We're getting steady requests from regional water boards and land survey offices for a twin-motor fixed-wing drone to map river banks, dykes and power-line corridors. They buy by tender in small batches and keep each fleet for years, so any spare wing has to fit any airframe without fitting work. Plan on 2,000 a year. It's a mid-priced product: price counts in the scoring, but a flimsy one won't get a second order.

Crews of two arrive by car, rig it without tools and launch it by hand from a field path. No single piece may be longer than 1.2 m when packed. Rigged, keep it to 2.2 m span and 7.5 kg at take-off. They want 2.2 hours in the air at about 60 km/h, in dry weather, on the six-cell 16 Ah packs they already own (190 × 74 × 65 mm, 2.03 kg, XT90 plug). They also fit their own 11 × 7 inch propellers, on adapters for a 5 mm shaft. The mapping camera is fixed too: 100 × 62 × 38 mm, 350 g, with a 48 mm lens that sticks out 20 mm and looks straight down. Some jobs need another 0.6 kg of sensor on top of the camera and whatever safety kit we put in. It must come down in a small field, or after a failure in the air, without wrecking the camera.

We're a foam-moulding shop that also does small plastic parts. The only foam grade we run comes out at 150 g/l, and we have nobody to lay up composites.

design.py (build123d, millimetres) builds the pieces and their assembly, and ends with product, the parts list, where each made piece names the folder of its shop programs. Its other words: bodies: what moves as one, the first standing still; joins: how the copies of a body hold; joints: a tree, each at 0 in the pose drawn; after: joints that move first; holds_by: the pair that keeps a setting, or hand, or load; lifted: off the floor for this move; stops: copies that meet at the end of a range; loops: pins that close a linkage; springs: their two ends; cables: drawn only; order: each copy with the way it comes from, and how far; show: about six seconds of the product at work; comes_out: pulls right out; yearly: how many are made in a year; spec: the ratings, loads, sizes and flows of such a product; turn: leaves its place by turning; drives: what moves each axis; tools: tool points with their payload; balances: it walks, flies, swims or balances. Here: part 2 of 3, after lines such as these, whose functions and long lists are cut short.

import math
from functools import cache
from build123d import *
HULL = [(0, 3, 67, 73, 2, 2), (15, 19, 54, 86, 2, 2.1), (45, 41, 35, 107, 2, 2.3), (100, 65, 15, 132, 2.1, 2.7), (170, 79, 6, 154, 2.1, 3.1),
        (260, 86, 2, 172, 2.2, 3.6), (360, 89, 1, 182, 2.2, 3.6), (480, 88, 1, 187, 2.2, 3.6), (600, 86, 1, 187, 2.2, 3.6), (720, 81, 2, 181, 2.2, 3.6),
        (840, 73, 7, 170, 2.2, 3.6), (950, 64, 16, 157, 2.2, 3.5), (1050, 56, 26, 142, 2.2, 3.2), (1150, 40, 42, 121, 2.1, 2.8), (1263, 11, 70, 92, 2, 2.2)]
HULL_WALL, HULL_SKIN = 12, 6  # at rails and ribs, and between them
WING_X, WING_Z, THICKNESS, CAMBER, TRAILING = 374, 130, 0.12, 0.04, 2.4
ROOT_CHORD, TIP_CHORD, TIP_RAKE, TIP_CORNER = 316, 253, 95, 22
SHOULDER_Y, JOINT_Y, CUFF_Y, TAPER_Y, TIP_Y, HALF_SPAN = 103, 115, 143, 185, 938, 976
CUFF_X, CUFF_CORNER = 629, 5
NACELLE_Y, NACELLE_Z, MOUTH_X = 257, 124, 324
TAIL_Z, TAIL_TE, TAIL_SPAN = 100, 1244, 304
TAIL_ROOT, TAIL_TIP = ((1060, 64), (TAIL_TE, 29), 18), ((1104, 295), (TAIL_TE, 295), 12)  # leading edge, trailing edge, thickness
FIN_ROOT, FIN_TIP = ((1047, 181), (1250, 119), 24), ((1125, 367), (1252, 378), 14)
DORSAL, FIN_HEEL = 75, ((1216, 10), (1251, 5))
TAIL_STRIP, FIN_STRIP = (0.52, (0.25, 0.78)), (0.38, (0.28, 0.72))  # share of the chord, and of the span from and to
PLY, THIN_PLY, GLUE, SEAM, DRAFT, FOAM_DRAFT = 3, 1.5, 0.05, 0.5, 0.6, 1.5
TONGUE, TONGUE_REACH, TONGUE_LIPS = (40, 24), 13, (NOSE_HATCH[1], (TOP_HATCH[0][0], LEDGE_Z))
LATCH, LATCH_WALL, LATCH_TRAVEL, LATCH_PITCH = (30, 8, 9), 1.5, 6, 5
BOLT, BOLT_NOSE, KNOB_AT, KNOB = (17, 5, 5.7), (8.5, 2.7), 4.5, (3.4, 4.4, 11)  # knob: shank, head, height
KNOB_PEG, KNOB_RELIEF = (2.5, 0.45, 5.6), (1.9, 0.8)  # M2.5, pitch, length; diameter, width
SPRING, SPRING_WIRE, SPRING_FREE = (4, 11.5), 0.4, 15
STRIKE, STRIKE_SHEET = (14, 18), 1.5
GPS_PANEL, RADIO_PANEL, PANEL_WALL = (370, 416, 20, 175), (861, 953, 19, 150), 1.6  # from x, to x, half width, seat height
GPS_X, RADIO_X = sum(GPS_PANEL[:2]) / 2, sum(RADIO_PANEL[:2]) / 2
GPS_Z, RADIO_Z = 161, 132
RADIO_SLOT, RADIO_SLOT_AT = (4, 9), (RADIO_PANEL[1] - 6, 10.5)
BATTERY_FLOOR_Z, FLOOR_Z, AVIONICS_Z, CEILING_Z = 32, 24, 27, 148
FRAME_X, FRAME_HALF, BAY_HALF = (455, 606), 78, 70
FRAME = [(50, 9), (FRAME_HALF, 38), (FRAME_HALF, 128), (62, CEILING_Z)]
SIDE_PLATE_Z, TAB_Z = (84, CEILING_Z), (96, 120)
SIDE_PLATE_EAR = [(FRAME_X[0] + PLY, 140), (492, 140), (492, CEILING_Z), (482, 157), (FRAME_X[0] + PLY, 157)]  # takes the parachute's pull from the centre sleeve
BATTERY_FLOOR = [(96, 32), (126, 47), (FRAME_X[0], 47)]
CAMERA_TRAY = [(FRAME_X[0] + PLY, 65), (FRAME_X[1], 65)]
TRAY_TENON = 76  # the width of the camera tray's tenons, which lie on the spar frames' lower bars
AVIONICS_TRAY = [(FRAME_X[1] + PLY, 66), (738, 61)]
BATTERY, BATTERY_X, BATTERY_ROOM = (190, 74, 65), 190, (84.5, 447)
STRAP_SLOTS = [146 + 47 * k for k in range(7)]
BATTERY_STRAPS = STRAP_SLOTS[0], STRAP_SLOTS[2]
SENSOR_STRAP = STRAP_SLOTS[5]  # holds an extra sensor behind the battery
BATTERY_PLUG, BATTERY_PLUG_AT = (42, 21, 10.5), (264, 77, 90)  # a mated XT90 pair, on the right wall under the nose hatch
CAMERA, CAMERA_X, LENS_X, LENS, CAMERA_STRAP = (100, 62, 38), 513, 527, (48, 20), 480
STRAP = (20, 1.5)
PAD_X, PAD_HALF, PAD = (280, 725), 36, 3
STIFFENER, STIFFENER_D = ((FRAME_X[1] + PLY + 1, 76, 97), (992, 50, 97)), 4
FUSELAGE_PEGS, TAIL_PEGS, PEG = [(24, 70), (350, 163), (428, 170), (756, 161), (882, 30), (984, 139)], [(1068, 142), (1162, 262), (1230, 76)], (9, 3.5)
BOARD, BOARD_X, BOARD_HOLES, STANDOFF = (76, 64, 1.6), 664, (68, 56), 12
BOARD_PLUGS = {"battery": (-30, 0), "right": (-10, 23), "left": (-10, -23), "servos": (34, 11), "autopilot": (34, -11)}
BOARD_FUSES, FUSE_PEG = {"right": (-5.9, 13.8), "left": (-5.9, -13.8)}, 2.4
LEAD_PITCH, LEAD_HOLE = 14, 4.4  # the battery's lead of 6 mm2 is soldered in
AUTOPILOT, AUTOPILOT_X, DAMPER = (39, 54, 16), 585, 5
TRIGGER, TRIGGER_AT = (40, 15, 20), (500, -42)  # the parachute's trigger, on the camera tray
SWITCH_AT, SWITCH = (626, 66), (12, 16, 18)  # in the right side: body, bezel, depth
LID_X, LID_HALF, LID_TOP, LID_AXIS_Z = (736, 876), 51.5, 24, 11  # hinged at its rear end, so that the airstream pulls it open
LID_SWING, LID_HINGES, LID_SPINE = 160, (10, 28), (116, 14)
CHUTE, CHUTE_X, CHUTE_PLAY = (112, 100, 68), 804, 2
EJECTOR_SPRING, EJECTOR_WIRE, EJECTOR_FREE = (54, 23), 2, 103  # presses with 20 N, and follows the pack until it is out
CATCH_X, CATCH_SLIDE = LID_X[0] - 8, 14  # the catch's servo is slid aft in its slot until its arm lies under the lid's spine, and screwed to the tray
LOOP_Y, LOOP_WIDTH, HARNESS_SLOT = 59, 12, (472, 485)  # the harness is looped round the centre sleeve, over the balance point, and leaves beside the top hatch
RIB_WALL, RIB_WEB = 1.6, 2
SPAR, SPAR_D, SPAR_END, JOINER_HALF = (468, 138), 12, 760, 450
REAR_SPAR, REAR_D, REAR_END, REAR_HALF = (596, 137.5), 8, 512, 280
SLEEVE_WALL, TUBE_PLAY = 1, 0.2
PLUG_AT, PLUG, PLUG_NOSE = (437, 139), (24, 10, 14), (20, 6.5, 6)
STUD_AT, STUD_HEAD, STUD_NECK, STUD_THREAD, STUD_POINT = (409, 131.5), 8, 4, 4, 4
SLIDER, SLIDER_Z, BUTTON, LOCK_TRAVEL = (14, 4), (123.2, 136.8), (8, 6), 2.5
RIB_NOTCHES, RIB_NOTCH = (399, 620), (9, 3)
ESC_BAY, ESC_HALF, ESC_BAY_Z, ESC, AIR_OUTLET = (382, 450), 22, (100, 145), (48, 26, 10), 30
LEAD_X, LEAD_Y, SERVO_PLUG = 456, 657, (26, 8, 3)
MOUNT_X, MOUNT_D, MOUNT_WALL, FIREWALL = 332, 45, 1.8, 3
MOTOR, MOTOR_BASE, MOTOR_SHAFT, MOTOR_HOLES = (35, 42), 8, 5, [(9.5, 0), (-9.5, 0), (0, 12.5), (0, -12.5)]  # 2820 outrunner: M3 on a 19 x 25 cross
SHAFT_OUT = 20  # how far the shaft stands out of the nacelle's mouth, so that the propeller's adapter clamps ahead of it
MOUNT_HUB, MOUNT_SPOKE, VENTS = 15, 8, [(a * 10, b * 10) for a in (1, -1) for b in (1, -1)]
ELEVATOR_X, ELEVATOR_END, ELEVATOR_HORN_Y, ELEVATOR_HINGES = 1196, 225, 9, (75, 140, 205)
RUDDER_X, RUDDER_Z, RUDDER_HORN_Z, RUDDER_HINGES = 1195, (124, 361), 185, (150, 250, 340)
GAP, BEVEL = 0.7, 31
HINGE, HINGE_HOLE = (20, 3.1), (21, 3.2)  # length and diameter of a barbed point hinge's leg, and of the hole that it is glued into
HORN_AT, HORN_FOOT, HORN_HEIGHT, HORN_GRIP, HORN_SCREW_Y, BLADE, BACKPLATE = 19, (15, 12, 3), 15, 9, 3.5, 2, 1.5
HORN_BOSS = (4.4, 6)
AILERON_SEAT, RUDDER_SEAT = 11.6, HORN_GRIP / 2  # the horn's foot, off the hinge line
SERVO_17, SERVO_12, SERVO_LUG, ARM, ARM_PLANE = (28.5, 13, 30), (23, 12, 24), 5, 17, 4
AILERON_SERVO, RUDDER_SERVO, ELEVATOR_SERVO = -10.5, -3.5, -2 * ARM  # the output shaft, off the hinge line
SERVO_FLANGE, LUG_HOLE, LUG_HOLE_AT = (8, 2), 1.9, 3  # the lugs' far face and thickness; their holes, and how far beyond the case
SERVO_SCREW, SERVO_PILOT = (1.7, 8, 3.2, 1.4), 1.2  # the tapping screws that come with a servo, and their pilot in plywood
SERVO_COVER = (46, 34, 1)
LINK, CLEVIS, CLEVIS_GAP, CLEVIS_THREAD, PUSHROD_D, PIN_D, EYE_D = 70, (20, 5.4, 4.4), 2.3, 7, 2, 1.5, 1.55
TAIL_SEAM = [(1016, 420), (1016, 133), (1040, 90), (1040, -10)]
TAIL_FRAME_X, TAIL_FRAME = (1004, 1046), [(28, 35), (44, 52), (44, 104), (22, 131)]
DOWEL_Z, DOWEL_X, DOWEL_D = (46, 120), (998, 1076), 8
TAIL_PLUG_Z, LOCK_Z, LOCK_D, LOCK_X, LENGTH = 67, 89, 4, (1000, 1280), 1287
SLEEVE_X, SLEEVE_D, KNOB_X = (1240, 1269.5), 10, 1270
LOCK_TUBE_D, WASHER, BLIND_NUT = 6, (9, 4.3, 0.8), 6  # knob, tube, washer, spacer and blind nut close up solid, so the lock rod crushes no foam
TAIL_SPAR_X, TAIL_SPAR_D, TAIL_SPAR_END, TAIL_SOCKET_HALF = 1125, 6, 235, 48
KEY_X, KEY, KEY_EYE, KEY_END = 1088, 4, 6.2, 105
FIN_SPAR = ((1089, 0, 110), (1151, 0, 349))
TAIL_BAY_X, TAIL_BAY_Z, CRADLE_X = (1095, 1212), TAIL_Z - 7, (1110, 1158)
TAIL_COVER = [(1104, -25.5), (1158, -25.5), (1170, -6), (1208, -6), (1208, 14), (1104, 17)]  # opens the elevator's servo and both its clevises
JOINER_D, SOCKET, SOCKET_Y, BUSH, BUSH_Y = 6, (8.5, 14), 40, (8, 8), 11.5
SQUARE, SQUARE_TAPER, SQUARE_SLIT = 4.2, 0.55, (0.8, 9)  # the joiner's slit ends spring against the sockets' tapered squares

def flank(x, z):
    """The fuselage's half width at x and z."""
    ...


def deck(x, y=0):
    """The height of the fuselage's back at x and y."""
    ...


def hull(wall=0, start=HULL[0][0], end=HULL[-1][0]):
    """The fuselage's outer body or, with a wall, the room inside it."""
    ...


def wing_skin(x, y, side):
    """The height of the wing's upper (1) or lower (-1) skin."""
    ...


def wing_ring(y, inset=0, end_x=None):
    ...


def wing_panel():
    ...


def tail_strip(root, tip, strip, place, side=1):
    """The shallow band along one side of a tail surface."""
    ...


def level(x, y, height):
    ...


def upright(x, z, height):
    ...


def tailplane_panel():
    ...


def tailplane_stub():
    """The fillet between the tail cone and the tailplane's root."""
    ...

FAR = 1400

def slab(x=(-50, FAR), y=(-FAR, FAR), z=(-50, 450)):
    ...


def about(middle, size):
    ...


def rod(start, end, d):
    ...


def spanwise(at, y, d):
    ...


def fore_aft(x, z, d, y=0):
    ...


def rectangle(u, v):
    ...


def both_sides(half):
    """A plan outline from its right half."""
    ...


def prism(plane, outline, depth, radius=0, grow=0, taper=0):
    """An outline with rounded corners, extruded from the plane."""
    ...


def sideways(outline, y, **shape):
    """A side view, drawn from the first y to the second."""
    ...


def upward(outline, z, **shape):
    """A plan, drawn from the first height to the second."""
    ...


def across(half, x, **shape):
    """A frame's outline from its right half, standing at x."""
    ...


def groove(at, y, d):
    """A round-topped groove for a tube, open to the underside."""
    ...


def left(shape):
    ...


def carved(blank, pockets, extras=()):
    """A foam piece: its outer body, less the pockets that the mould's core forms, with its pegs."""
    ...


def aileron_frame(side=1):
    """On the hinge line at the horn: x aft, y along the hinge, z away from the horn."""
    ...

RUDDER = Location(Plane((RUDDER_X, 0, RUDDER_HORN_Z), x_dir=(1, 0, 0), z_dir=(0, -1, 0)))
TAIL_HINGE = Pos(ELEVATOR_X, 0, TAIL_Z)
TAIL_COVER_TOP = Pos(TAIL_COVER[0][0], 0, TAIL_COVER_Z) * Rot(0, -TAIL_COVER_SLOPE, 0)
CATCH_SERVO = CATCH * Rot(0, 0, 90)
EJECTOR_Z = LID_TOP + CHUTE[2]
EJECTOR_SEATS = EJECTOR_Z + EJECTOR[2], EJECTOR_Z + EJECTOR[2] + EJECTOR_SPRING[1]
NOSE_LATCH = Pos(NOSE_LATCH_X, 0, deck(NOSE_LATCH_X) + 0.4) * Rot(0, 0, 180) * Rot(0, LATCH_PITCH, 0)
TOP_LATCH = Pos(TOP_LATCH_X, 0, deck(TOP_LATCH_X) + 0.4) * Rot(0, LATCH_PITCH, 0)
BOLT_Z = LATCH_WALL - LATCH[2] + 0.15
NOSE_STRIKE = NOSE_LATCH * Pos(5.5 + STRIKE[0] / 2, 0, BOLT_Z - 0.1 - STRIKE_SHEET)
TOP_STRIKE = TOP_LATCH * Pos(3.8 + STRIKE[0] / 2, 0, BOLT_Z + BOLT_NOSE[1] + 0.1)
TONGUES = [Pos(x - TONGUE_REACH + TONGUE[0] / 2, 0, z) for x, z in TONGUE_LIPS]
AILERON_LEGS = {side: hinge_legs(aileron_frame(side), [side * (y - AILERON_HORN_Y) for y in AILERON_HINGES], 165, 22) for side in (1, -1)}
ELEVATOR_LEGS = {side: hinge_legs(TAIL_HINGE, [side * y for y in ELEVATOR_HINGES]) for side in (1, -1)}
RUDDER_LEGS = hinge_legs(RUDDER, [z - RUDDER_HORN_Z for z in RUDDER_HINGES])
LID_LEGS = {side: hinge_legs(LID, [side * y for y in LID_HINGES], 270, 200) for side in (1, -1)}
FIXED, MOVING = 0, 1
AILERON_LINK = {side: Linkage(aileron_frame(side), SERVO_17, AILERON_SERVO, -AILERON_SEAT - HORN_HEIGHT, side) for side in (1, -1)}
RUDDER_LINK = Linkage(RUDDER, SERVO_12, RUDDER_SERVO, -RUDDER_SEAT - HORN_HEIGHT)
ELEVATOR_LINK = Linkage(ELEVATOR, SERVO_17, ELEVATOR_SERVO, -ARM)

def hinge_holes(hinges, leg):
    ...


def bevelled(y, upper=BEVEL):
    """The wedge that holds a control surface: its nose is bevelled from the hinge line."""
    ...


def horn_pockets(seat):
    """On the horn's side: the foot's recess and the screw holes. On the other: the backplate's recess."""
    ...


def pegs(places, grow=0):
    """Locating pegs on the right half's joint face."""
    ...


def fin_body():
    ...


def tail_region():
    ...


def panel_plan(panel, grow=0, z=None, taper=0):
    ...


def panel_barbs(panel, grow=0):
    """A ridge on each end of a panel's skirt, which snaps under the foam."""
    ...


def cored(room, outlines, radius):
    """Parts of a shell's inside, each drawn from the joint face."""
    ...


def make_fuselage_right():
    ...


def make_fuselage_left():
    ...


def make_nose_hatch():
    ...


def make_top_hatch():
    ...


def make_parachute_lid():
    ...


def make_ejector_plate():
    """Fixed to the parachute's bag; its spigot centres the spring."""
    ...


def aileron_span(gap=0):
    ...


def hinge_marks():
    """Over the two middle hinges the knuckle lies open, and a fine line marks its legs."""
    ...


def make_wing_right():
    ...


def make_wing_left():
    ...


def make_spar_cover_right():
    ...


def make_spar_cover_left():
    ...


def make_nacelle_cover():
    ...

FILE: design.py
@cache
def aileron_blank():
    with BuildPart() as blank:
        add(wing_panel() & aileron_frame() * bevelled(aileron_span(), 14))
        for pocket in (*hinge_marks(), aileron_frame() * horn_pockets(AILERON_SEAT)[1]):
            add(pocket, mode=Mode.SUBTRACT)
    return blank.part


def aileron_pockets():
    return [aileron_frame() * pocket for pocket in horn_pockets(AILERON_SEAT)[0]]


def make_aileron_right():
    return carved(aileron_blank(), [*aileron_pockets(), *hinge_holes(AILERON_LEGS[1], MOVING)])


def make_aileron_left():
    return carved(left(make_aileron_right()), [])


# ================================================================ tail
def rudder_span(gap=0):
    return RUDDER_Z[0] - RUDDER_HORN_Z - gap, RUDDER_Z[1] - RUDDER_HORN_Z + gap


@cache
def tail_blank(side):
    """One half of the tail cone and fin. Above and below the rudder the fin is too thin to split: the left half carries all of it."""
    heel = [(x, z) for x, rise in FIN_HEEL for z in (RUDDER_Z[0], deck(x) + rise)]
    share = slab(y=(0, 300)).cut(slab((RUDDER_X - GAP - 1, FAR), (-30, 30), (RUDDER_Z[1], 450)), sideways([*heel[:2], *heel[:1:-1]], (-9, 9)))
    with BuildPart() as blank:
        add(hull().fuse(fin_body()).fuse(tailplane_stub() if side > 0 else left(tailplane_stub())) & tail_region())
        add(share, mode=Mode.INTERSECT if side > 0 else Mode.SUBTRACT)
        add(RUDDER * slab((-GAP, 150), rudder_span(1.2), (-30, 30)), mode=Mode.SUBTRACT)
        add(slab(about(ELEVATOR_X, JOINER_D + 2), (side * 20, side * 60), (TAIL_Z, TAIL_Z + 16)), mode=Mode.SUBTRACT)
        add(tail_strip(FIN_ROOT, FIN_TIP, FIN_STRIP, upright, side), mode=Mode.SUBTRACT)
    return blank.part


@cache
def tail_pockets():
    """What both tail halves hold."""
    x, z, seat = ELEVATOR_X + ELEVATOR_LINK.x, TAIL_Z + ELEVATOR_SERVO, TAIL_FRAME_X[1] + PLY
    throat = [(ELEVATOR_X + u, TAIL_Z + v) for u, v in ((-12, -11), (12, -11), (5, 5), (-5, 5))]
    return [across(TAIL_FRAME, (TAIL_FRAME_X[1] - GLUE, seat + GLUE), grow=GLUE), *(fore_aft((1010, DOWEL_X[1]), z, DOWEL_D + 2 * GLUE) for z in DOWEL_Z),
            fore_aft((1010, SLEEVE_X[0] + 1), LOCK_Z, LOCK_TUBE_D + 0.6), fore_aft((seat - 1, seat + WASHER[2] + 0.2), LOCK_Z, WASHER[0] + 0.2),
            fore_aft((SLEEVE_X[0], LENGTH), LOCK_Z, SLEEVE_D + 2 * GLUE), slab((FIN_ROOT[1][0] + 2, LENGTH), (-1, SLEEVE_D / 2 + GLUE), (LOCK_Z, 110)),
            slab((1035, TAIL_SEAM[-1][0] + PLUG[2]), (-1, PLUG[0] / 2 + GLUE), about(TAIL_PLUG_Z, PLUG[1] + 2 * GLUE)), slab((1045, x), (-1, 8), about(TAIL_PLUG_Z, 8)),
            slab((CRADLE_X[0] - 6, CRADLE_X[1] + 6), (-1, 10), (z - 12, TAIL_BAY_Z + 0.5)), sideways(throat, (-1, BUSH_Y), radius=2),
            spanwise((ELEVATOR_X, TAIL_Z), (-1, 60), JOINER_D + 0.6), spanwise((ELEVATOR_X, TAIL_Z), (-1, BUSH_Y + BUSH[1]), BUSH[0] + 2 * GLUE),
            spanwise((TAIL_SPAR_X, TAIL_Z), (-1, 70), TAIL_SPAR_D + 2 * SLEEVE_WALL + 2 * GLUE), slab(about(KEY_X, KEY + 0.3), (-1, 70), (LOCK_Z - KEY_EYE - 0.2, TAIL_Z + 3.2)),
            rod(*FIN_SPAR, TAIL_SPAR_D + 2 * GLUE), *hinge_holes(RUDDER_LEGS, FIXED),
            # the rudder servo's lead and plug go down through the fin
            slab(about(x + 12, SERVO_PLUG[1] + 2), (-1, 3.5), (TAIL_BAY_Z, RUDDER_HORN_Z - SERVO_12[2])), slab(about(x + 12, SERVO_PLUG[1] + 2), (-1, 8), (TAIL_BAY_Z - 1, TAIL_Z + 10))]


def tail_bays(side):
    """The cone is cored to its skin; the left half keeps a block for the elevator's servo."""
    (front, rear), floor = TAIL_BAY_X, TAIL_Z + ELEVATOR_SERVO - 9
    block = [(CRADLE_X[1], TAIL_BAY_Z), (CRADLE_X[1], floor), (CRADLE_X[0], floor), (CRADLE_X[0], TAIL_BAY_Z)] if side < 0 else []
    outlines = [[(front, 20), (rear, 20), (rear, TAIL_BAY_Z), *block, (front, TAIL_BAY_Z)], rectangle((1057, KEY_X - 7), (DOWEL_Z[0] + 8, DOWEL_Z[1] - 8)), rectangle((1102, ELEVATOR_X - 30), (TAIL_Z + 9, 150))]
    return [bay if side > 0 else left(bay) for bay in cored(hull(HULL_SKIN, 1050, 1220), outlines, 4)]


def elevator_cradle():
    """The elevator servo's pocket, most of it in the left half; the servo comes out downward."""
    (length, width, height), x = SERVO_17, -SERVO_17[1] / 2
    down = (x - GLUE, width + 3)
    cradle = [slab((x - GLUE, x + length + GLUE), down, (-height, 1)), slab((x - SERVO_LUG - 0.5, x + length + SERVO_LUG + 0.5), down, (-8, 1))]
    return [*(ELEVATOR_LINK.servo * part for part in cradle), tail_cover_plan(top=5)]


def tail_cover_plan(grow=0, top=0):
    return upward(TAIL_COVER, (10, 80), grow=grow) & TAIL_COVER_TOP * slab(z=(-60, top))


def make_tail_cover():
    return carved(hull() & tail_cover_plan(-GLUE), [])


def fin_pockets():
    """The rudder's servo goes in from the right."""
    return RUDDER_LINK.pockets()


def make_tail_right():
    return carved(carved(tail_blank(1), tail_bays(1)), [*tail_pockets(), *elevator_cradle(), *fin_pockets()], pegs(TAIL_PEGS))


def make_tail_left():
    return carved(carved(tail_blank(-1), tail_bays(-1)), [*map(left, tail_pockets()), *elevator_cradle(), *fin_pockets(), *pegs(TAIL_PEGS, 0.1)])


def rudder_blank():
    return (fin_body() & RUDDER * bevelled(rudder_span())) - RUDDER * horn_pockets(RUDDER_SEAT)[1]


def rudder_pockets():
    return [RUDDER * pocket for pocket in horn_pockets(RUDDER_SEAT)[0]]


def make_rudder():
    return carved(rudder_blank(), [*rudder_pockets(), *hinge_holes(RUDDER_LEGS, MOVING)])


def tailplane_blank():
    return tailplane_panel() - TAIL_HINGE * slab((-GAP, 150), (0, ELEVATOR_END + 1.2), (-30, 30)) - tail_strip(TAIL_ROOT, TAIL_TIP, TAIL_STRIP, level)


def tailplane_pockets():
    return [groove((TAIL_SPAR_X, TAIL_Z), (0, TAIL_SPAR_END + 0.5), TAIL_SPAR_D + 2 * GLUE), slab(about(KEY_X, KEY + 2 * GLUE), (0, KEY_END + 0.5), (60, TAIL_Z + 3)),
            TAIL_HINGE * slab(about(0, SOCKET[0] + 2), (0, SOCKET_Y + SOCKET[1] + 1), (-20, 20))]


def make_tailplane_right():
    return carved(tailplane_blank(), [*tailplane_pockets(), *hinge_holes(ELEVATOR_LEGS[1], FIXED)])


def make_tailplane_left():
    return carved(left(make_tailplane_right()), [])


def elevator_blank():
    (nose, rear, _), root = TAIL_ROOT, Pos(0, 1.2, 0)
    return (tailplane_panel() & TAIL_HINGE * bevelled((0, ELEVATOR_END))) - root * upward([nose, (2 * rear[0] - nose[0], 2 * rear[1] - nose[1]), (nose[0], -20)], (80, 120))


def elevator_pockets():
    y = (0, SOCKET_Y + SOCKET[1] + GLUE)
    return [TAIL_HINGE * slab((-2, SOCKET[0] / 2 + GLUE), y, (-20, 20)), TAIL_HINGE * slab((0, 20.2), y, (-20, 1))]


def make_elevator_right():
    return carved(elevator_blank(), [*elevator_pockets(), *hinge_holes(ELEVATOR_LEGS[1], MOVING)])


def make_elevator_left():
    return carved(left(make_elevator_right()), [])


# ================================================================ moulded plastic pieces
def side_plane(y):
    """A sketch plane with x aft and z up, whose normal points to the left."""
    return Plane.XZ.offset(-y)


def rib_bosses(y, depth, spar_d, rear_d):
    """Bosses for both tubes and the connector's collar, standing on a rib's web."""
    with BuildPart() as bosses:
        with BuildSketch(side_plane(y)):
            for at, d in ((SPAR, spar_d), (REAR_SPAR, rear_d)):
                with Locations(at):
                    Circle(d / 2 + RIB_WALL + 0.2)
            with Locations(PLUG_AT):
                RectangleRounded(PLUG[0] + 2 * RIB_WALL + 0.4, PLUG[1] + 2 * RIB_WALL + 0.4, 1.5)
        extrude(amount=-depth, taper=DRAFT)
    return bosses.part


def rib_holes(y, depth, spar_d, rear_d):
    """Their holes, narrowest at the joint face."""
    with BuildPart() as holes:
        with BuildSketch(side_plane(y)):
            for at, d in ((SPAR, spar_d), (REAR_SPAR, rear_d)):
                with Locations(at):
                    Circle(d / 2 + GLUE)
            with Locations(PLUG_AT):
                Rectangle(PLUG[0] + 2 * GLUE, PLUG[1] + 2 * GLUE)
        extrude(amount=-depth, taper=-DRAFT)
    return holes.part


LOCK_FACE = JOINT_Y - RIB_WEB - SLIDER[1] - 0.3
SPRING_SEAT = SLIDER_Z[1] + SPRING[1]


def lock_channel(wall=0):
    """The slider's and the spring's channel, seen from the side."""
    wide, narrow, step = SLIDER[0] / 2 + 0.2 + wall, SPRING[0] / 2 + 0.3 + wall, SLIDER_Z[1] + LOCK_TRAVEL + wall
    half = [(wide, SLIDER_Z[0] - wall / 2), (wide, step), (narrow, step), (narrow, SPRING_SEAT + wall)]
    return [(STUD_AT[0] + u, z) for u, z in (*half, *((-u, z) for u, z in reversed(half)))]


def fuselage_rib_outside():
    return Solid.make_loft([wing_ring(SHOULDER_Y, 0.13), wing_ring(JOINT_Y)])


@cache
def make_fuselage_rib_right():
    web = JOINT_Y - RIB_WEB
    with BuildPart() as rib:
        add(fuselage_rib_outside())
        add(Solid.make_loft([wing_ring(y, inset, WING_X + ROOT_CHORD - 8) for y, inset in ((SHOULDER_Y - 1, RIB_WALL - 0.03), (web, RIB_WALL + 0.1))]), mode=Mode.SUBTRACT)
        add(rib_bosses(web, SHOULDER_Y - web, SPAR_D + 2 * SLEEVE_WALL, REAR_D))
        add(sideways(lock_channel(RIB_WALL), (web, LOCK_FACE), taper=DRAFT))
        add(sideways(lock_channel(), (web, SHOULDER_Y - 1), taper=-DRAFT), mode=Mode.SUBTRACT)
        add(sideways(rectangle(about(STUD_AT[0], BUTTON[0] + 0.4), (110, SLIDER_Z[0] + 1)), (web, SHOULDER_Y - 1), taper=-DRAFT), mode=Mode.SUBTRACT)
        add(rib_holes(JOINT_Y, -14, SPAR_D + 2 * SLEEVE_WALL, REAR_D + TUBE_PLAY / 2), mode=Mode.SUBTRACT)
        add(spanwise(STUD_AT, (web - 1, JOINT_Y + 1), STUD_HEAD + 0.3), mode=Mode.SUBTRACT)
    return rib.part


def make_fuselage_rib_left():
    return carved(left(make_fuselage_rib_right()), [])


def rib_notches():
    return [sideways(rectangle(about(x, RIB_NOTCH[0]), (wing_skin(x, JOINT_Y, 1) - 4.5, 170)), (JOINT_Y, JOINT_Y + RIB_NOTCH[1]), taper=3) for x in RIB_NOTCHES]


@cache
def make_wing_rib_right():
    web = JOINT_Y + RIB_WEB
    with BuildPart() as rib:
        add(Solid.make_loft([wing_ring(JOINT_Y), wing_ring(CUFF_Y, 0.3)]))
        add(Solid.make_loft([wing_ring(y, inset, CUFF_X + 12) for y, inset in ((web, RIB_WALL + 0.3), (CUFF_Y + 1, RIB_WALL))]), mode=Mode.SUBTRACT)
        add(slab(y=(web, CUFF_Y + 2)) - upward([(300, 100), (CUFF_X + 0.3, 100), (CUFF_X - 0.6, CUFF_Y + 0.3), (300, CUFF_Y + 0.3)], (110, 170), radius=CUFF_CORNER), mode=Mode.SUBTRACT)
        add(rib_bosses(web, 10, SPAR_D + 2 * SLEEVE_WALL, REAR_D + 2 * SLEEVE_WALL))
        add(rib_holes(JOINT_Y, 14, SPAR_D + 2 * SLEEVE_WALL, REAR_D + 2 * SLEEVE_WALL), mode=Mode.SUBTRACT)
        add(spanwise(STUD_AT, (JOINT_Y - 1, web + 1), STUD_THREAD + 0.2), mode=Mode.SUBTRACT)
        add(rib_notches(), mode=Mode.SUBTRACT)
    return rib.part


def make_wing_rib_left():
    return carved(left(make_wing_rib_right()), [])


def make_lock_slider():
    """Its slot drops behind the stud's head, and frees it with the button pressed to its stop. The origin is on the stud's axis, in the face that bears on the rib."""
    low, high, drop, over = SLIDER_Z[0] - STUD_AT[1], SLIDER_Z[1] - STUD_AT[1], (STUD_HEAD - STUD_NECK) / 2 + 0.1, LOCK_TRAVEL + 0.2
    with BuildPart() as slider:
        with BuildSketch():
            with Locations((0, low)):
                Rectangle(SLIDER[0], high - low, align=(Align.CENTER, Align.MIN))
                Rectangle(*BUTTON, align=(Align.CENTER, Align.MAX))
        extrude(amount=SLIDER[1], taper=DRAFT)
        with BuildSketch(Plane.XY.offset(SLIDER[1] / 2)):
            with Locations((0, -over / 2)):
                SlotCenterToCenter(over, STUD_HEAD + 0.5, rotation=90)
        extrude(amount=SLIDER[1], mode=Mode.SUBTRACT)
        with BuildSketch():
            with Locations((0, -(drop + over) / 2)):
                SlotCenterToCenter(over - drop, STUD_HEAD + 0.4, rotation=90)
        extrude(amount=SLIDER[1], mode=Mode.SUBTRACT)
    return slider.part


def top_panel(panel):
    """A shallow cap whose top follows the fuselage's back."""
    with BuildPart() as cap:
        add(hull() & panel_plan(panel, taper=DRAFT))
        add(panel_barbs(panel))
        add(hull(PANEL_WALL, panel[0] - 20, panel[1] + 20) & panel_plan(panel, -PANEL_WALL, (panel[3] - 1, 200), DRAFT), mode=Mode.SUBTRACT)
    return cap.part


def make_gps_panel():
    return top_panel(GPS_PANEL)


def aerial_slots():
    x, y = RADIO_SLOT_AT
    return [upward(rectangle(about(x, RADIO_SLOT[0]), about(side * y, RADIO_SLOT[1])), (RADIO_PANEL[3], 170), radius=1, taper=-3) for side in (1, -1)]


def make_radio_panel():
    return carved(top_panel(RADIO_PANEL), aerial_slots())


def latch_bore():
    """The bolt's and the spring's channel, open at the latch's mouth."""
    return prism(Plane.YZ.offset(LATCH_WALL - LATCH[0]), rectangle(about(0, BOLT[1] + 0.3), (BOLT_Z - 0.15, BOLT_Z + BOLT[2] + 0.15)), LATCH[0] + 30, taper=-0.5)


def make_latch_housing():
    """The origin is on top, at the mouth; the bolt shoots along +x."""
    with BuildPart() as housing:
        with BuildSketch():
            Rectangle(*LATCH[:2], align=(Align.MAX, Align.CENTER))
        extrude(amount=-LATCH[2], taper=DRAFT)
        add(latch_bore(), mode=Mode.SUBTRACT)
        with BuildSketch():
            with Locations((-KNOB_AT - LATCH_TRAVEL / 2, 0)):
                SlotCenterToCenter(LATCH_TRAVEL, KNOB[0] + 0.3)
        extrude(amount=-LATCH_WALL - 1, mode=Mode.SUBTRACT)
    return housing.part


def bolt_core():
    return upward(rectangle((2 - BOLT[0], -KNOB_AT - 3), about(0, 2)), (0, BOLT[2] - 1.7), taper=1)


def make_latch_bolt():
    """The origin is underneath, at the latch's mouth."""
    length, (nose, thick) = BOLT[0], BOLT_NOSE
    with BuildPart() as bolt:
        with BuildSketch():
            with Locations((-length, 0)):
                Rectangle(length + nose, BOLT[1], align=(Align.MIN, Align.CENTER))
        extrude(amount=BOLT[2], taper=DRAFT)
        add(sideways([(nose + 1, thick / 2), (nose - 1, thick), (0, thick), (-0.2, BOLT[2] + 1), (nose + 1, BOLT[2] + 1)], (-5, 5)), mode=Mode.SUBTRACT)
        with Locations((-KNOB_AT, 0, BOLT[2])):
            Hole(KNOB_PEG[0] / 2)
        add(bolt_core(), mode=Mode.SUBTRACT)
    return bolt.part


def horn_screws():
    return [(HORN_AT, y) for y in (HORN_SCREW_Y, -HORN_SCREW_Y)]


def make_horn():
    """The origin is in the foot's seat, under the hinge line; the eye is at z = -HORN_HEIGHT."""
    (front, rear), eye = about(HORN_AT, HORN_FOOT[0]), (0, -HORN_HEIGHT)
    with BuildPart() as horn:
        with BuildSketch(Plane.XZ):
            Polygon((front + 1, -1), (-1.5, 2.6 - HORN_HEIGHT), (1, -2.8 - HORN_HEIGHT), (rear - 1, -HORN_FOOT[2] - 1), (rear - 1, -1), align=None)
            with Locations(eye):
                Circle(3.1)
                Circle(EYE_D / 2, mode=Mode.SUBTRACT)
        extrude(amount=BLADE / 2, both=True)
        with BuildSketch(Plane.XZ):
            with Locations((HORN_AT, 0)):
                Rectangle(HORN_FOOT[0], HORN_FOOT[2], align=(Align.CENTER, Align.MAX))
            with Locations((HORN_AT, 0)):
                Rectangle(*HORN_BOSS, align=(Align.CENTER, Align.MAX))
        extrude(amount=HORN_FOOT[1] / 2, both=True, taper=0.5)
        with Locations(*horn_screws()):
            Hole(0.85)
    return horn.part


def make_horn_backplate():
    with BuildPart() as plate:
        with BuildSketch():
            with Locations((HORN_AT, 0)):
                RectangleRounded(*HORN_FOOT[:2], 3)
            with Locations(*horn_screws()):
                Circle(1.2, mode=Mode.SUBTRACT)
        extrude(amount=BACKPLATE)
    return plate.part


def make_elevator_joiner():
    """Joins both elevators and carries their horn; the origin is on the hinge line."""
    reach = SOCKET[1] - 2
    with BuildPart() as joiner:
        with BuildSketch(Plane.XZ):
            Circle(JOINER_D / 2 - 0.03)
        extrude(amount=SOCKET_Y)
        with BuildSketch(Plane.XZ.offset(SOCKET_Y)):
            Rectangle(SQUARE - 0.02, SQUARE - 0.02, rotation=45)
        extrude(amount=reach, taper=SQUARE_TAPER - 0.15)
        with BuildSketch(Plane.XZ.offset(SOCKET_Y + reach)):
            Rectangle(2 * JOINER_D, SQUARE_SLIT[0])
        extrude(amount=-SQUARE_SLIT[1], mode=Mode.SUBTRACT)
        mirror(about=Plane.XZ)
        with BuildSketch(side_plane(ELEVATOR_HORN_Y)):
            Polygon((-4, 0), (-3, -ARM), (3, -ARM), (4, 0), align=None)
            Circle(4)
            with Locations((0, -ARM)):
                Circle(3)
                Circle(EYE_D / 2, mode=Mode.SUBTRACT)
        extrude(amount=BLADE / 2, both=True)
    return joiner.part


def make_elevator_socket():
    """Takes the joiner's square end along z; its tab is glued into the elevator."""
    with BuildPart() as socket:
        with BuildSketch():
            Circle(SOCKET[0] / 2)
            Rectangle(20, 2, align=(Align.MIN, Align.CENTER))
        extrude(amount=SOCKET[1], taper=DRAFT)
        with BuildSketch():
            Rectangle(SQUARE, SQUARE, rotation=45)
        extrude(amount=SOCKET[1], taper=SQUARE_TAPER, mode=Mode.SUBTRACT)
    return socket.part


def make_tail_key():
    """Glued into a tailplane half; the lock rod passes through the half-lapped eyes of both. The origin is in the eye."""
    top, skin = TAIL_Z + 3 - LOCK_Z, TAIL_Z - 6 - LOCK_Z
    with BuildPart() as key:
        with BuildSketch(Plane.YZ):
            Polygon((-KEY_EYE, -KEY_EYE), (30, -KEY_EYE), (60, skin), (KEY_END, skin), (KEY_END, top), (-KEY_EYE, top), align=None)
            Circle(LOCK_TUBE_D / 2 + 0.2, mode=Mode.SUBTRACT)
        extrude(amount=KEY / 2, both=True)
        add(slab((-0.1, KEY), (-KEY_EYE - 1, KEY_EYE + 0.2), (-10, 20)), mode=Mode.SUBTRACT)
    return key.part


def make_tail_sleeve():
    """Guides the lock rod's tube through the tail cone's end; along z."""
    length, flange = SLEEVE_X[1] - SLEEVE_X[0], SLEEVE_X[1] - HULL[-1][0]
    bore, outer = LOCK_TUBE_D / 2 + 0.15, SLEEVE_D / 2
    with BuildPart() as sleeve:
        with BuildSketch(Plane.XZ):
            Polygon((bore, 0), (outer - 0.25, 0), (outer, length - flange), (outer + 1.5, length - flange), (outer + 1.45, length - flange + 1.5), (outer - 0.5, length), (bore + 0.3, length), align=None)
        revolve(axis=Axis.Z)
    return sleeve.part


def make_tail_knob():
    height = LENGTH - KNOB_X
    with BuildPart() as knob:
        Cone(4.5, 3.4, height, align=(Align.CENTER, Align.CENTER, Align.MIN))
        fillet(knob.edges().sort_by(Axis.Z)[-1], 2)
        with BuildSketch():
            SlotOverall(24, 3)
        extrude(amount=height - 6, taper=2)
        Cylinder(LOCK_D / 2, LOCK_X[1] - KNOB_X + 3, align=(Align.CENTER, Align.CENTER, Align.MIN), mode=Mode.SUBTRACT)
    return knob.part


def make_motor_mount():
    """A cup glued into the nacelle; the origin is behind its floor, and z points forward."""
    length, slope = ESC_BAY[0] - MOUNT_X, math.tan(math.radians(DRAFT))
    mouth, foot = MOUNT_D / 2, MOUNT_D / 2 - slope * length
    with BuildPart() as mount:
        with BuildSketch(Plane.XZ):
            Polygon((4, 0), (foot, 0), (mouth, length), (mouth - MOUNT_WALL, length), (foot - MOUNT_WALL, FIREWALL), (4, FIREWALL), align=None)
        revolve(axis=Axis.Z)
        with BuildSketch() as openings:  # cooling air passes between four spokes
            Circle(foot - MOUNT_WALL)
            Circle(MOUNT_HUB / 2, mode=Mode.SUBTRACT)
            for turn in (0, 90):
                Rectangle(MOUNT_D, MOUNT_SPOKE, rotation=turn, mode=Mode.SUBTRACT)
            fillet([corner for corner in openings.vertices() if Vector(corner).length < MOUNT_HUB], 1)
            with Locations(*MOTOR_HOLES):
                Circle(1.65)
        extrude(amount=FIREWALL, mode=Mode.SUBTRACT)
    return mount.part


# ================================================================ flat pieces
def make_spar_frame():
    """Drawn flat: x across the fuselage, y up."""
    with BuildPart() as frame:
        with BuildSketch():
            Polygon(*FRAME, *((-y, z) for y, z in reversed(FRAME)), align=None)
            with BuildSketch(mode=Mode.SUBTRACT) as opening:
                inner = [(BAY_HALF, FLOOR_Z), (BAY_HALF, CEILING_Z - 12)]
                Polygon(*inner, *((-y, z) for y, z in reversed(inner)), align=None)
                fillet(opening.vertices(), 30)
            with Locations(*((side * FRAME_HALF, sum(TAB_Z) / 2) for side in (1, -1))):
                Rectangle(2 * PLY + 0.2, TAB_Z[1] - TAB_Z[0] + 0.2, mode=Mode.SUBTRACT)
        extrude(amount=PLY)
    return frame.part

def make_side_plate():
    """Carries the centre sleeve and the rear tube between the spar frames; x aft, y up."""
    front, rear = FRAME_X[0] + PLY, FRAME_X[1]
    with BuildPart() as plate:
        with BuildSketch():
            Polygon(*rectangle((front, rear), SIDE_PLATE_Z), align=None)
            Polygon(*rectangle((front - PLY, rear + PLY), TAB_Z), align=None)
            Polygon(*SIDE_PLATE_EAR, align=None)
            with Locations(SPAR):
                Circle((SPAR_D + TUBE_PLAY) / 2 + SLEEVE_WALL, mode=Mode.SUBTRACT)
            with Locations(REAR_SPAR):
                SlotCenterToCenter(1, REAR_D + 1.5 * TUBE_PLAY, mode=Mode.SUBTRACT)
            with Locations(((front + rear) / 2, sum(SIDE_PLATE_Z) / 2 - 2)), GridLocations(56, 0, 2, 1):
                RectangleRounded(44, 34, 12, mode=Mode.SUBTRACT)
        extrude(amount=PLY)
    return plate.part


def strap_slots(x, width):
    return [(x, side * (width + STRAP[1]) / 2) for side in (1, -1)]


def make_battery_floor():
    with BuildPart() as floor:
        with BuildSketch():
            Polygon(*both_sides(BATTERY_FLOOR)[::-1], align=None)
            with Locations(*(at for x in STRAP_SLOTS for at in strap_slots(x, BATTERY[1]))):
                SlotOverall(STRAP[0] + 5, PLY, mode=Mode.SUBTRACT)
            with Locations(*((x, 0) for x in STRAP_SLOTS)):
                RectangleRounded(33, 54, 10, mode=Mode.SUBTRACT)
        extrude(amount=PLY)
    return floor.part


def board_holes():
    return [(a * BOARD_HOLES[0] / 2, b * BOARD_HOLES[1] / 2) for a in (1, -1) for b in (1, -1)]


def lug_holes(case):
    """In a servo's own coordinates."""
    length, width, _ = case
    return [((length - width) / 2 + end * (length / 2 + LUG_HOLE_AT), 0) for end in (1, -1)]


def catch_screws():
    """In plan, through both lugs of the catch's servo."""
    return [tuple((CATCH_SERVO * Pos(*at)).position)[:2] for at in lug_holes(SERVO_12)]


def make_avionics_tray():
    with BuildPart() as tray:
        with BuildSketch():
            Polygon(*both_sides(AVIONICS_TRAY)[::-1], align=None)
            with Locations((BOARD_X, 0)):
                RectangleRounded(56, 44, 10, mode=Mode.SUBTRACT)
                with GridLocations(0, 92, 1, 2):
                    RectangleRounded(88, 16, 7, mode=Mode.SUBTRACT)
                with Locations(*board_holes()):
                    Circle(1.7, mode=Mode.SUBTRACT)
            with Locations((CATCH_X - CATCH_SLIDE / 2, (SERVO_12[1] - SERVO_12[0]) / 2)):
                Rectangle(SERVO_12[1] + CATCH_SLIDE + 0.4, SERVO_12[0] + 0.4, mode=Mode.SUBTRACT)
            with Locations(*catch_screws()):
                Circle(SERVO_PILOT / 2, mode=Mode.SUBTRACT)
        extrude(amount=PLY)
    return tray.part


def make_camera_tray():
    with BuildPart() as tray:
        with BuildSketch():
            Polygon(*both_sides(CAMERA_TRAY)[::-1], align=None)
            Polygon(*rectangle((FRAME_X[0], FRAME_X[1] + PLY), about(0, TRAY_TENON)), align=None)
            with Locations((LENS_X, 0)):
                Circle(LENS[0] / 2 + 0.3, mode=Mode.SUBTRACT)
            with Locations(*strap_slots(CAMERA_STRAP, CAMERA[1])):
                SlotOverall(STRAP[0] + 5, PLY, mode=Mode.SUBTRACT)
            with Locations((LENS_X + 20, 0)), GridLocations(0, 102, 1, 2):
                RectangleRounded(92, 12, 5, mode=Mode.SUBTRACT)
        extrude(amount=PLY)
    return tray.part


def make_tail_frame():
    """One stands on each side of the tail joint; x across, y up."""
    with BuildPart() as frame:
        with BuildSketch():
            Polygon(*TAIL_FRAME, *((-y, z) for y, z in reversed(TAIL_FRAME)), align=None)
            with Locations(*((0, z) for z in DOWEL_Z)):
                Circle(DOWEL_D / 2 + 0.15, mode=Mode.SUBTRACT)
            with Locations((0, LOCK_Z)):
                Circle(3.2, mode=Mode.SUBTRACT)
            with Locations((0, TAIL_PLUG_Z)):
                Rectangle(PLUG[0] + 0.2, PLUG[1] + 0.2, mode=Mode.SUBTRACT)
            with Locations((0, LOCK_Z - 8)), GridLocations(54, 0, 2, 1):
                RectangleRounded(16, 48, 7, mode=Mode.SUBTRACT)
        extrude(amount=PLY)
    return frame.part


def flat_plate(length, width, thickness, radius):
    with BuildPart() as plate:
        with BuildSketch():
            RectangleRounded(length, width, radius)
        extrude(amount=thickness)
    return plate.part


def make_hatch_tongue():
    return flat_plate(*TONGUE, PLY, 4)


def make_lid_spine():
    return flat_plate(*LID_SPINE, PLY, 1.5)


def make_strike_plate():
    return flat_plate(*STRIKE, STRIKE_SHEET, 1.5)


def make_servo_cover():
    return flat_plate(*SERVO_COVER, 3)


def make_autopilot_damper():
    return flat_plate(*AUTOPILOT[:2], DAMPER, 4)


def make_lock_cover():
    """Closes the wing lock's channel; the origin is on the stud's axis."""
    low, high = SLIDER_Z[0] + 0.5 - STUD_AT[1], SPRING_SEAT - 2 - STUD_AT[1]
    with BuildPart() as cover:
        with BuildSketch():
            Polygon(*rectangle(about(0, SLIDER[0] + 2 * RIB_WALL), (low, high)), align=None)
            Circle(STUD_HEAD / 2 + 0.3, mode=Mode.SUBTRACT)
        extrude(amount=THIN_PLY)
    return cover.part


def make_belly_pad():
    with BuildPart() as pad:
        with BuildSketch():
            with Locations((sum(PAD_X) / 2, 0)):
                RectangleRounded(PAD_X[1] - PAD_X[0], 2 * PAD_HALF, 20)
            with Locations((LENS_X, 0)):
                Circle(LENS[0] / 2 + 2, mode=Mode.SUBTRACT)
        extrude(amount=PAD)
    return pad.part


def make_power_board():
    """Fused power distribution, current sensing and two 5.3 V supplies."""
    with BuildPart() as board:
        with BuildSketch():
            RectangleRounded(*BOARD[:2], 3)
            with Locations(*board_holes()):
                Circle(1.6, mode=Mode.SUBTRACT)
            with Locations(*BOARD_FUSES.values()):
                Circle(FUSE_PEG / 2, mode=Mode.SUBTRACT)
            with Locations(BOARD_PLUGS["battery"]), GridLocations(0, LEAD_PITCH, 1, 2):
                Circle(LEAD_HOLE / 2, mode=Mode.SUBTRACT)
        extrude(amount=BOARD[2])
    return board.part


# ================================================================ metal pieces
STUD_SHANK, STUD_GROOVE, STUD_TAIL = RIB_WEB, SLIDER[1] / 2 + 0.45, 8
PUSHROD = LINK - 2 * (CLEVIS[0] - CLEVIS_THREAD)
UP = (Align.CENTER, Align.CENTER, Align.MIN)


def stud_profile():
    """Radius and height, from the point to the end of the M4 thread; the shoulder is at z = 0."""
    head, neck, thread, behind = STUD_HEAD / 2, STUD_NECK / 2, STUD_THREAD / 2, STUD_SHANK + STUD_GROOVE
    return [(1.5, behind + STUD_POINT), (head, behind + 1), (head, behind), (neck, behind), (neck, STUD_SHANK - 0.2), (head, STUD_SHANK - 0.2), (head, 0),
            (1.5, 0), (1.5, -1.5), (thread, -1.5), (thread, 0.5 - STUD_TAIL), (thread - 0.5, -STUD_TAIL)]


def make_lock_stud():
    with BuildPart() as stud:
        with BuildSketch(Plane.XZ):
            Polygon((0, stud_profile()[0][1]), *stud_profile(), (0, -STUD_TAIL), align=None)
        revolve(axis=Axis.Z)
    return stud.part


def round_bar(d, length, bore=0):
    with BuildPart() as bar:
        with BuildSketch():
            Circle(d / 2)
            if bore:
                Circle(bore / 2, mode=Mode.SUBTRACT)
        extrude(amount=length)
    return bar.part


def make_pushrod():
    return round_bar(PUSHROD_D, PUSHROD)


def make_lock_rod():
    with BuildPart() as bar:
        Cylinder(LOCK_D / 2, LOCK_X[1] - LOCK_X[0], align=UP)
        chamfer(bar.edges().filter_by(GeomType.CIRCLE), 0.5)
    return bar.part


def make_latch_spring():
    return round_bar(*SPRING, SPRING[0] - 2 * SPRING_WIRE)


def make_ejector_spring():
    return round_bar(*EJECTOR_SPRING, EJECTOR_SPRING[0] - 2 * EJECTOR_WIRE)


def knob_profile():
    """Radius and height, from the end of the thread to the top; the shoulder is at z = 0."""
    (shank, head, height), (d, _, peg), (relief_d, relief) = KNOB, KNOB_PEG, KNOB_RELIEF
    return [(d / 2 - 0.3, -peg), (d / 2, 0.3 - peg), (d / 2, -relief), (relief_d / 2, -relief), (relief_d / 2, 0), (shank / 2, 0), (shank / 2, height - 4),
            (head / 2, height - 2.5), (head / 2, height - 0.8), (head / 2 - 0.8, height)]


def make_latch_knob():
    """Screwed into its bolt up to the shoulder, with thread lock."""
    with BuildPart() as knob:
        with BuildSketch(Plane.XZ):
            Polygon((0, -KNOB_PEG[2]), *knob_profile(), (0, KNOB[2]), align=None)
        revolve(axis=Axis.Z)
    return knob.part


# ================================================================ bought pieces
def block(length, width, height, radius=1.5):
    with BuildPart() as unit:
        Box(length, width, height, align=UP)
        fillet(unit.edges().filter_by(Axis.Z), radius)
    return unit.part


def make_servo(case):
    """The output shaft stands on the origin, along z."""
    length, width, height = case
    with BuildPart() as servo:
        with Locations(((length - width) / 2, 0, -height)):
            Box(length, width, height, align=UP)
        with Locations(((length - width) / 2, 0, -SERVO_FLANGE[0])):
            Box(length + 2 * SERVO_LUG, width, SERVO_FLANGE[1], align=UP)
        Hole(2.55, 5)
        with Locations(*lug_holes(case)):
            Hole(LUG_HOLE / 2)
    return servo.part


def make_servo_arm():
    with BuildPart() as arm:
        with Locations((0, 0, -5)):
            Cylinder(2.5, 5 + ARM_PLANE, align=UP)
        with BuildSketch(Plane.XY.offset(ARM_PLANE)):
            Circle(4)
            Polygon((0, -3.5), (ARM, -2.5), (ARM, 2.5), (0, 3.5), align=None)
            with Locations((ARM, 0)):
                Circle(2.5)
                Circle(EYE_D / 2, mode=Mode.SUBTRACT)
        extrude(amount=BLADE / 2, both=True)
    return arm.part


def make_hinge(moving):
    """One barbed leg of a point hinge, along x; the pin lies along y, and the fixed leg's fork carries it."""
    length, r, neck = HINGE[0], HINGE[1] / 2, 3
    barbs = [(x + u, r - v) for x in range(7, length - 3, 3) for u, v in ((0, 0), (1.5, 0.4), (1.5, 0))]
    with BuildPart() as leaf:
        with BuildSketch():
            with BuildLine():
                RadiusArc((-r, 0), (0, r), r)
                Polyline((0, r), *barbs, (length - 2, r), (length, 0.5), (length, 0), (-r, 0))
            make_face()
        revolve(axis=Axis.X)
        for y in [(0.55, 2), (-2, -0.55)] if moving else [(-0.6, 0.6)]:
            add(slab((-2, neck), y, (-2, 2)), mode=Mode.SUBTRACT)
        add(spanwise((0, 0), about(0, 2), 1.06 if moving else 1), mode=Mode.SUBTRACT if moving else Mode.ADD)
    return leaf.part


def make_clevis():
    """The pin, moulded on one cheek, snaps into the other; it lies along z through the origin, and the pushrod screws in along x."""
    length, width, height = CLEVIS
    with BuildPart() as clevis:
        with BuildSketch(Plane.XZ):
            Polygon((-2.5, -width / 2), (9, -width / 2), (11, -2.1), (length, -2.1), (length, 2.1), (11, 2.1), (9, width / 2), (-2.5, width / 2), align=None)
            Rectangle(16, CLEVIS_GAP, mode=Mode.SUBTRACT)
        extrude(amount=height / 2, both=True)
        Cylinder(PIN_D / 2, width)
        add(rod((7, 0, 0), (length, 0, 0), PUSHROD_D), mode=Mode.SUBTRACT)
    return clevis.part


def make_motor_stator():
    with BuildPart() as stator:
        Cylinder(MOTOR[0] / 2, MOTOR_BASE, align=UP)
        Cylinder(6, MOTOR[1] - 4.2, align=UP)
        with Locations((0, 0, MOTOR_BASE + 5)):
            Cylinder(14, 20, align=UP)
        Hole(MOTOR_SHAFT / 2 + 0.03)
        with Locations(*MOTOR_HOLES):
            Cylinder(1.5, 6, align=UP, mode=Mode.SUBTRACT)
        with Locations(*VENTS):
            Cylinder(2.5, MOTOR_BASE, align=UP, mode=Mode.SUBTRACT)
    return stator.part


def make_motor_rotor():
    """Bell, shaft and collar; the shaft stands out of the nacelle's mouth and takes a 5 mm collet adapter."""
    (d, length), tip = MOTOR, ESC_BAY[0] - FIREWALL - MOUTH_X + SHAFT_OUT
    with BuildPart() as rotor:
        with BuildSketch(Plane.XZ):
            Polygon((0, -2.5), (3.5, -2.5), (3.5, -0.1), (MOTOR_SHAFT / 2, -0.1), (MOTOR_SHAFT / 2, length - 4), (14.3, length - 4), (14.3, MOTOR_BASE + 0.6), (d / 2, MOTOR_BASE + 0.6),
                    (d / 2, length - 2), (d / 2 - 3, length), (MOTOR_SHAFT / 2, length), (MOTOR_SHAFT / 2, tip), (0, tip), align=None)
        revolve(axis=Axis.Z)
        with Locations((0, 0, length)), PolarLocations(10, 5):
            Hole(2.8, 5)
    return rotor.part


def make_connector(plug):
    """One half of a blind-mate pair; the joint face is at z = 0, the body behind it."""
    with BuildPart() as half:
        Box(*PLUG, align=UP)
        if plug:
            with Locations((0, 0, -PLUG_NOSE[2])):
                Box(*PLUG_NOSE, align=UP)
        else:
            Box(PLUG_NOSE[0] + 0.4, PLUG_NOSE[1] + 0.4, PLUG_NOSE[2] + 0.5, align=UP, mode=Mode.SUBTRACT)
    return half.part


def make_arming_switch():
    """The bezel bears on z = 0; the body points along z."""
    body, bezel, depth = SWITCH
    with BuildPart() as switch:
        with BuildSketch(Plane.XZ):
            Polygon((0, -2.5), (body / 2 - 1.5, -2.5), (body / 2 - 1.5, -1.5), (bezel / 2 - 1, -1.5), (bezel / 2, 0), (body / 2, 0), (body / 2, depth), (0, depth), align=None)
        revolve(axis=Axis.Z)
    return switch.part


def make_camera():
    with BuildPart() as camera:
        add(block(*CAMERA, 6))
        with Locations((LENS_X - CAMERA_X, 0, -LENS[1])):
            Cylinder(LENS[0] / 2, LENS[1], align=UP)
    return camera.part


def make_strap(width, height):
    """A closed loop round a load and the tray under it."""
    with BuildPart() as strap:
        with BuildSketch(Plane.YZ):
            with Locations((0, (height - PLY) / 2)):
                RectangleRounded(width + 2 * STRAP[1], height + PLY + 2 * STRAP[1], STRAP[1])
                Rectangle(width, height + PLY, mode=Mode.SUBTRACT)
        extrude(amount=STRAP[0] / 2, both=True)
    return strap.part


def make_nut(d, across_flats, height):
    with BuildPart() as nut:
        with BuildSketch():
            RegularPolygon(across_flats / 2, 6, major_radius=False)
            Circle(d / 2, mode=Mode.SUBTRACT)
        extrude(amount=height)
    return nut.part


def make_blind_nut():
    with BuildPart() as nut:
        Cylinder(3, BLIND_NUT, align=UP)
        with Locations((0, 0, -1)):
            Cylinder(7.5, 1, align=UP)
        Hole(LOCK_D / 2)
    return nut.part


def make_screw(d, length, head, height):
    with BuildPart() as screw:
        Cylinder(head / 2, height, align=UP)
        fillet(screw.edges().sort_by(Axis.Z)[-1], height / 3)
        with Locations((0, 0, -length)):
            Cylinder(d / 2, length, align=UP)
        with BuildSketch(Plane.XY.offset(height)):
            RegularPolygon(d * 0.4, 6, major_radius=False)
        extrude(amount=-height / 2, mode=Mode.SUBTRACT)
    return screw.part


# ================================================================ assembly; copy 1 of a pair is on the right
SIDES = (1, -1)
FLOOR_TOP = FLOOR_Z + PLY
AVIONICS_TOP = AVIONICS_Z + PLY
BOARD_Z = AVIONICS_TOP + STANDOFF
AUTOPILOT_Z = FLOOR_TOP + DAMPER
SWITCH_Y = round(flank(*SWITCH_AT) + 0.3, 1)
ESC_X = ESC_BAY[0] + 12 + ESC[0] / 2
LINKS = [AILERON_LINK[1], AILERON_LINK[-1], RUDDER_LINK, ELEVATOR_LINK]
HORNS = [link.frame * Pos(0, 0, -seat) for link, seat in zip(LINKS, (AILERON_SEAT, AILERON_SEAT, RUDDER_SEAT))]
HINGES = [*AILERON_LEGS[1], *AILERON_LEGS[-1], *ELEVATOR_LEGS[1], *ELEVATOR_LEGS[-1], *RUDDER_LEGS, *LID_LEGS[1], *LID_LEGS[-1]]
SERVO_PLUGS = [*(Pos(SPAR[0] + 27, side * LEAD_Y, SPAR[1] + 11 - SERVO_PLUG[2]) for side in SIDES), *(TAIL_COVER_TOP * Pos(24, side * 10, 0) for side in SIDES)]
SPACER_X = TAIL_FRAME_X[0] + BLIND_NUT, TAIL_FRAME_X[1] + PLY
LOCK_TUBE_X = SPACER_X[1] + WASHER[2], KNOB_X
MOTORS = [Location(Plane((ESC_BAY[0], side * NACELLE_Y, NACELLE_Z), x_dir=(0, 1, 0), z_dir=(-1, 0, 0))) for side in SIDES]
LATCHES = [NOSE_LATCH, TOP_LATCH]
FIN_SPAR_LENGTH = (Vector(FIN_SPAR[1]) - Vector(FIN_SPAR[0])).length - 1
STIFFENER_LENGTH = (Vector(STIFFENER[1]) - Vector(STIFFENER[0])).length - 1


def inboard(side, y, at):
    """On a spanwise axis, with z toward the centre line and y up."""
    return Location(Plane((at[0], side * y, at[1]), x_dir=(side, 0, 0), z_dir=(0, -side, 0)))


def aft(x, y=0, z=0):
    """With z aft and y up."""
    return Location(Plane((x, y, z), x_dir=(0, 1, 0), z_dir=(1, 0, 0)))


def toward(start, end, side=1):
    a, b = (Vector(x, side * y, z) for x, y, z in (start, end))
    return Location(Plane(a, z_dir=b - a)) * Pos(0, 0, 0.5)


if __name__ == "__main__":
    plate_screw, horn_screw, motor_screw = make_screw(3, 8, 5.6, 2.4), make_screw(2.2, 16, 4.2, 1.8), make_screw(3, 8, 5.5, 3)
    servo_17, servo_12, servo_arm, fixed_leaf, moving_leaf = make_servo(SERVO_17), make_servo(SERVO_12), make_servo_arm(), make_hinge(False), make_hinge(True)
    plug, socket, spring, clevis, pushrod = make_connector(True), make_connector(False), make_latch_spring(), make_clevis(), make_pushrod()
    assembly = Compound(children=[
        Location() * make_fuselage_right(),  # Fuselage right-1
        Location() * make_fuselage_left(),  # Fuselage left-1
        Location() * make_nose_hatch(),  # Nose hatch-1
        Location() * make_top_hatch(),  # Top hatch-1
        Location() * make_parachute_lid(),  # Parachute lid-1
        Location() * make_gps_panel(),  # GPS panel-1
        Location() * make_radio_panel(),  # Radio panel-1
        Location() * make_belly_pad(),  # Belly pad-1
        *[place * make_hatch_tongue() for place in TONGUES],  # Hatch tongue
        *[place * make_strike_plate() for place in (NOSE_STRIKE, TOP_STRIKE)],  # Strike plate
        *[place * make_latch_housing() for place in LATCHES],  # Latch housing
        *[place * Pos(0, 0, BOLT_Z) * make_latch_bolt() for place in LATCHES],  # Latch bolt
        *[place * Pos(-KNOB_AT, 0, BOLT_Z + BOLT[2]) * make_latch_knob() for place in LATCHES],  # Latch knob
        *[place * aft(-BOLT[0] - SPRING[1], 0, BOLT_Z + BOLT[2] / 2) * spring for place in LATCHES],  # Latch spring
        *[aft(x) * make_spar_frame() for x in FRAME_X],  # Spar frame
        *[Location(side_plane(y)) * make_side_plate() for y in (FRAME_HALF, PLY - FRAME_HALF)],  # Side plate
        Pos(0, 0, BATTERY_FLOOR_Z) * make_battery_floor(),  # Battery floor-1
        Pos(0, 0, AVIONICS_Z) * make_avionics_tray(),  # Avionics tray-1
        Pos(0, 0, FLOOR_Z) * make_camera_tray(),  # Camera tray-1
        *[toward(*STIFFENER, side) * round_bar(STIFFENER_D, STIFFENER_LENGTH) for side in SIDES],  # Stiffener
        # power, avionics and payload
        Pos(BATTERY_X, 0, BATTERY_FLOOR_Z + PLY) * block(*BATTERY, 5),  # Battery-1
        *[Pos(x, 0, BATTERY_FLOOR_Z + PLY) * make_strap(*BATTERY[1:]) for x in BATTERY_STRAPS],  # Battery strap
        Pos(SENSOR_STRAP, 0, BATTERY_FLOOR_Z + PLY) * make_strap(*BATTERY[1:]),  # Sensor strap-1
        Pos(*BATTERY_PLUG_AT) * Rot(90, 0, 0) * block(*BATTERY_PLUG),  # Battery plug-1
        Pos(CAMERA_X, 0, FLOOR_TOP) * make_camera(),  # Camera-1
        Pos(CAMERA_STRAP, 0, FLOOR_TOP) * make_strap(*CAMERA[1:]),  # Camera strap-1
        Pos(BOARD_X, 0, BOARD_Z) * make_power_board(),  # Power board-1
        *[Pos(BOARD_X + x, y, AVIONICS_TOP) * make_nut(3, 5.5, STANDOFF) for x, y in board_holes()],  # Standoff
        *[Pos(BOARD_X + x, y, z) * Rot(turn, 0, 0) * plate_screw for z, turn in ((AVIONICS_Z, 180), (BOARD_Z + BOARD[2], 0)) for x, y in board_holes()],  # Board screw with thread lock
        Pos(AUTOPILOT_X, 0, FLOOR_TOP) * make_autopilot_damper(),  # Autopilot damper-1
        Pos(AUTOPILOT_X, 0, AUTOPILOT_Z) * block(*AUTOPILOT, 4),  # Autopilot-1
        inboard(1, SWITCH_Y, SWITCH_AT) * make_arming_switch(),  # Arming switch-1
        Pos(GPS_X, 0, GPS_Z) * block(30, 28, 11, 3),  # GPS receiver-1
        Pos(RADIO_X - 22, 0, RADIO_Z) * block(36, 24, 11),  # Telemetry radio-1
        Pos(RADIO_X + 22, 0, RADIO_Z) * block(32, 20, 9),  # RC receiver-1
        # parachute
        Pos(CHUTE_X, 0, LID_TOP) * block(*CHUTE, 14),  # Parachute-1
        Pos(*TRIGGER_AT, FLOOR_TOP) * block(*TRIGGER),  # Parachute trigger-1
        Pos(CHUTE_X, 0, EJECTOR_Z) * make_ejector_plate(),  # Ejector plate-1
        Pos(CHUTE_X, 0, EJECTOR_SEATS[0]) * make_ejector_spring(),  # Ejector spring-1
        Pos(LID_X[0] + LID_SPINE[0] / 2, 0, LID_TOP - PLY) * make_lid_spine(),  # Lid spine-1
        *[inboard(side, LOOP_Y + LOOP_WIDTH / 2, SPAR) * round_bar(SPAR_D + 2 * SLEEVE_WALL + 2 * STRAP[1], LOOP_WIDTH, SPAR_D + 2 * SLEEVE_WALL + GLUE) for side in SIDES],  # Parachute loop
        # wing joint
        Location() * make_fuselage_rib_right(),  # Fuselage rib right-1
        Location() * make_fuselage_rib_left(),  # Fuselage rib left-1
        Location() * make_wing_rib_right(),  # Wing rib right-1
        Location() * make_wing_rib_left(),  # Wing rib left-1
        *[inboard(side, JOINT_Y - RIB_WEB - 0.1, STUD_AT) * make_lock_slider() for side in SIDES],  # Lock slider
        *[Pos(STUD_AT[0], side * (JOINT_Y - RIB_WEB - 2.15), SLIDER_Z[1]) * spring for side in SIDES],  # Latch spring
        *[inboard(side, LOCK_FACE, STUD_AT) * make_lock_cover() for side in SIDES],  # Lock cover
        *[inboard(side, JOINT_Y, STUD_AT) * make_lock_stud() for side in SIDES],  # Lock stud
        *[inboard(side, JOINT_Y + RIB_WEB + 5, STUD_AT) * Pos(0, 0, 5) * Rot(180, 0, 0) * make_nut(4, 7, 5) for side in SIDES],  # Stud nut
        *[place * socket for place in (*(inboard(side, JOINT_Y, PLUG_AT) for side in SIDES), aft(TAIL_SEAM[-1][0], 0, TAIL_PLUG_Z) * Rot(180, 0, 0))],  # Socket
        *[place * plug for place in (*(inboard(side, JOINT_Y, PLUG_AT) * Rot(180, 0, 0) for side in SIDES), aft(TAIL_SEAM[-1][0], 0, TAIL_PLUG_Z))],  # Plug
        inboard(1, JOINER_HALF, SPAR) * round_bar(SPAR_D, 2 * JOINER_HALF, SPAR_D - 3),  # Joiner tube-1
        inboard(1, REAR_HALF, REAR_SPAR) * round_bar(REAR_D, 2 * REAR_HALF, REAR_D - 2),  # Rear tube-1
        inboard(1, JOINT_Y - 0.2, SPAR) * round_bar(SPAR_D + 2 * SLEEVE_WALL, 2 * JOINT_Y - 0.4, SPAR_D + 0.1),  # Centre sleeve-1
        # wings
        Location() * make_wing_right(),  # Wing right-1
        Location() * make_wing_left(),  # Wing left-1
        Location() * make_spar_cover_right(),  # Spar cover right-1
        Location() * make_spar_cover_left(),  # Spar cover left-1
        *[Pos(0, (side - 1) * NACELLE_Y, 0) * make_nacelle_cover() for side in SIDES],  # Nacelle cover
        *[inboard(side, SPAR_END, SPAR) * round_bar(SPAR_D + 2 * SLEEVE_WALL, SPAR_END - JOINT_Y, SPAR_D + 0.1) for side in SIDES],  # Spar sleeve
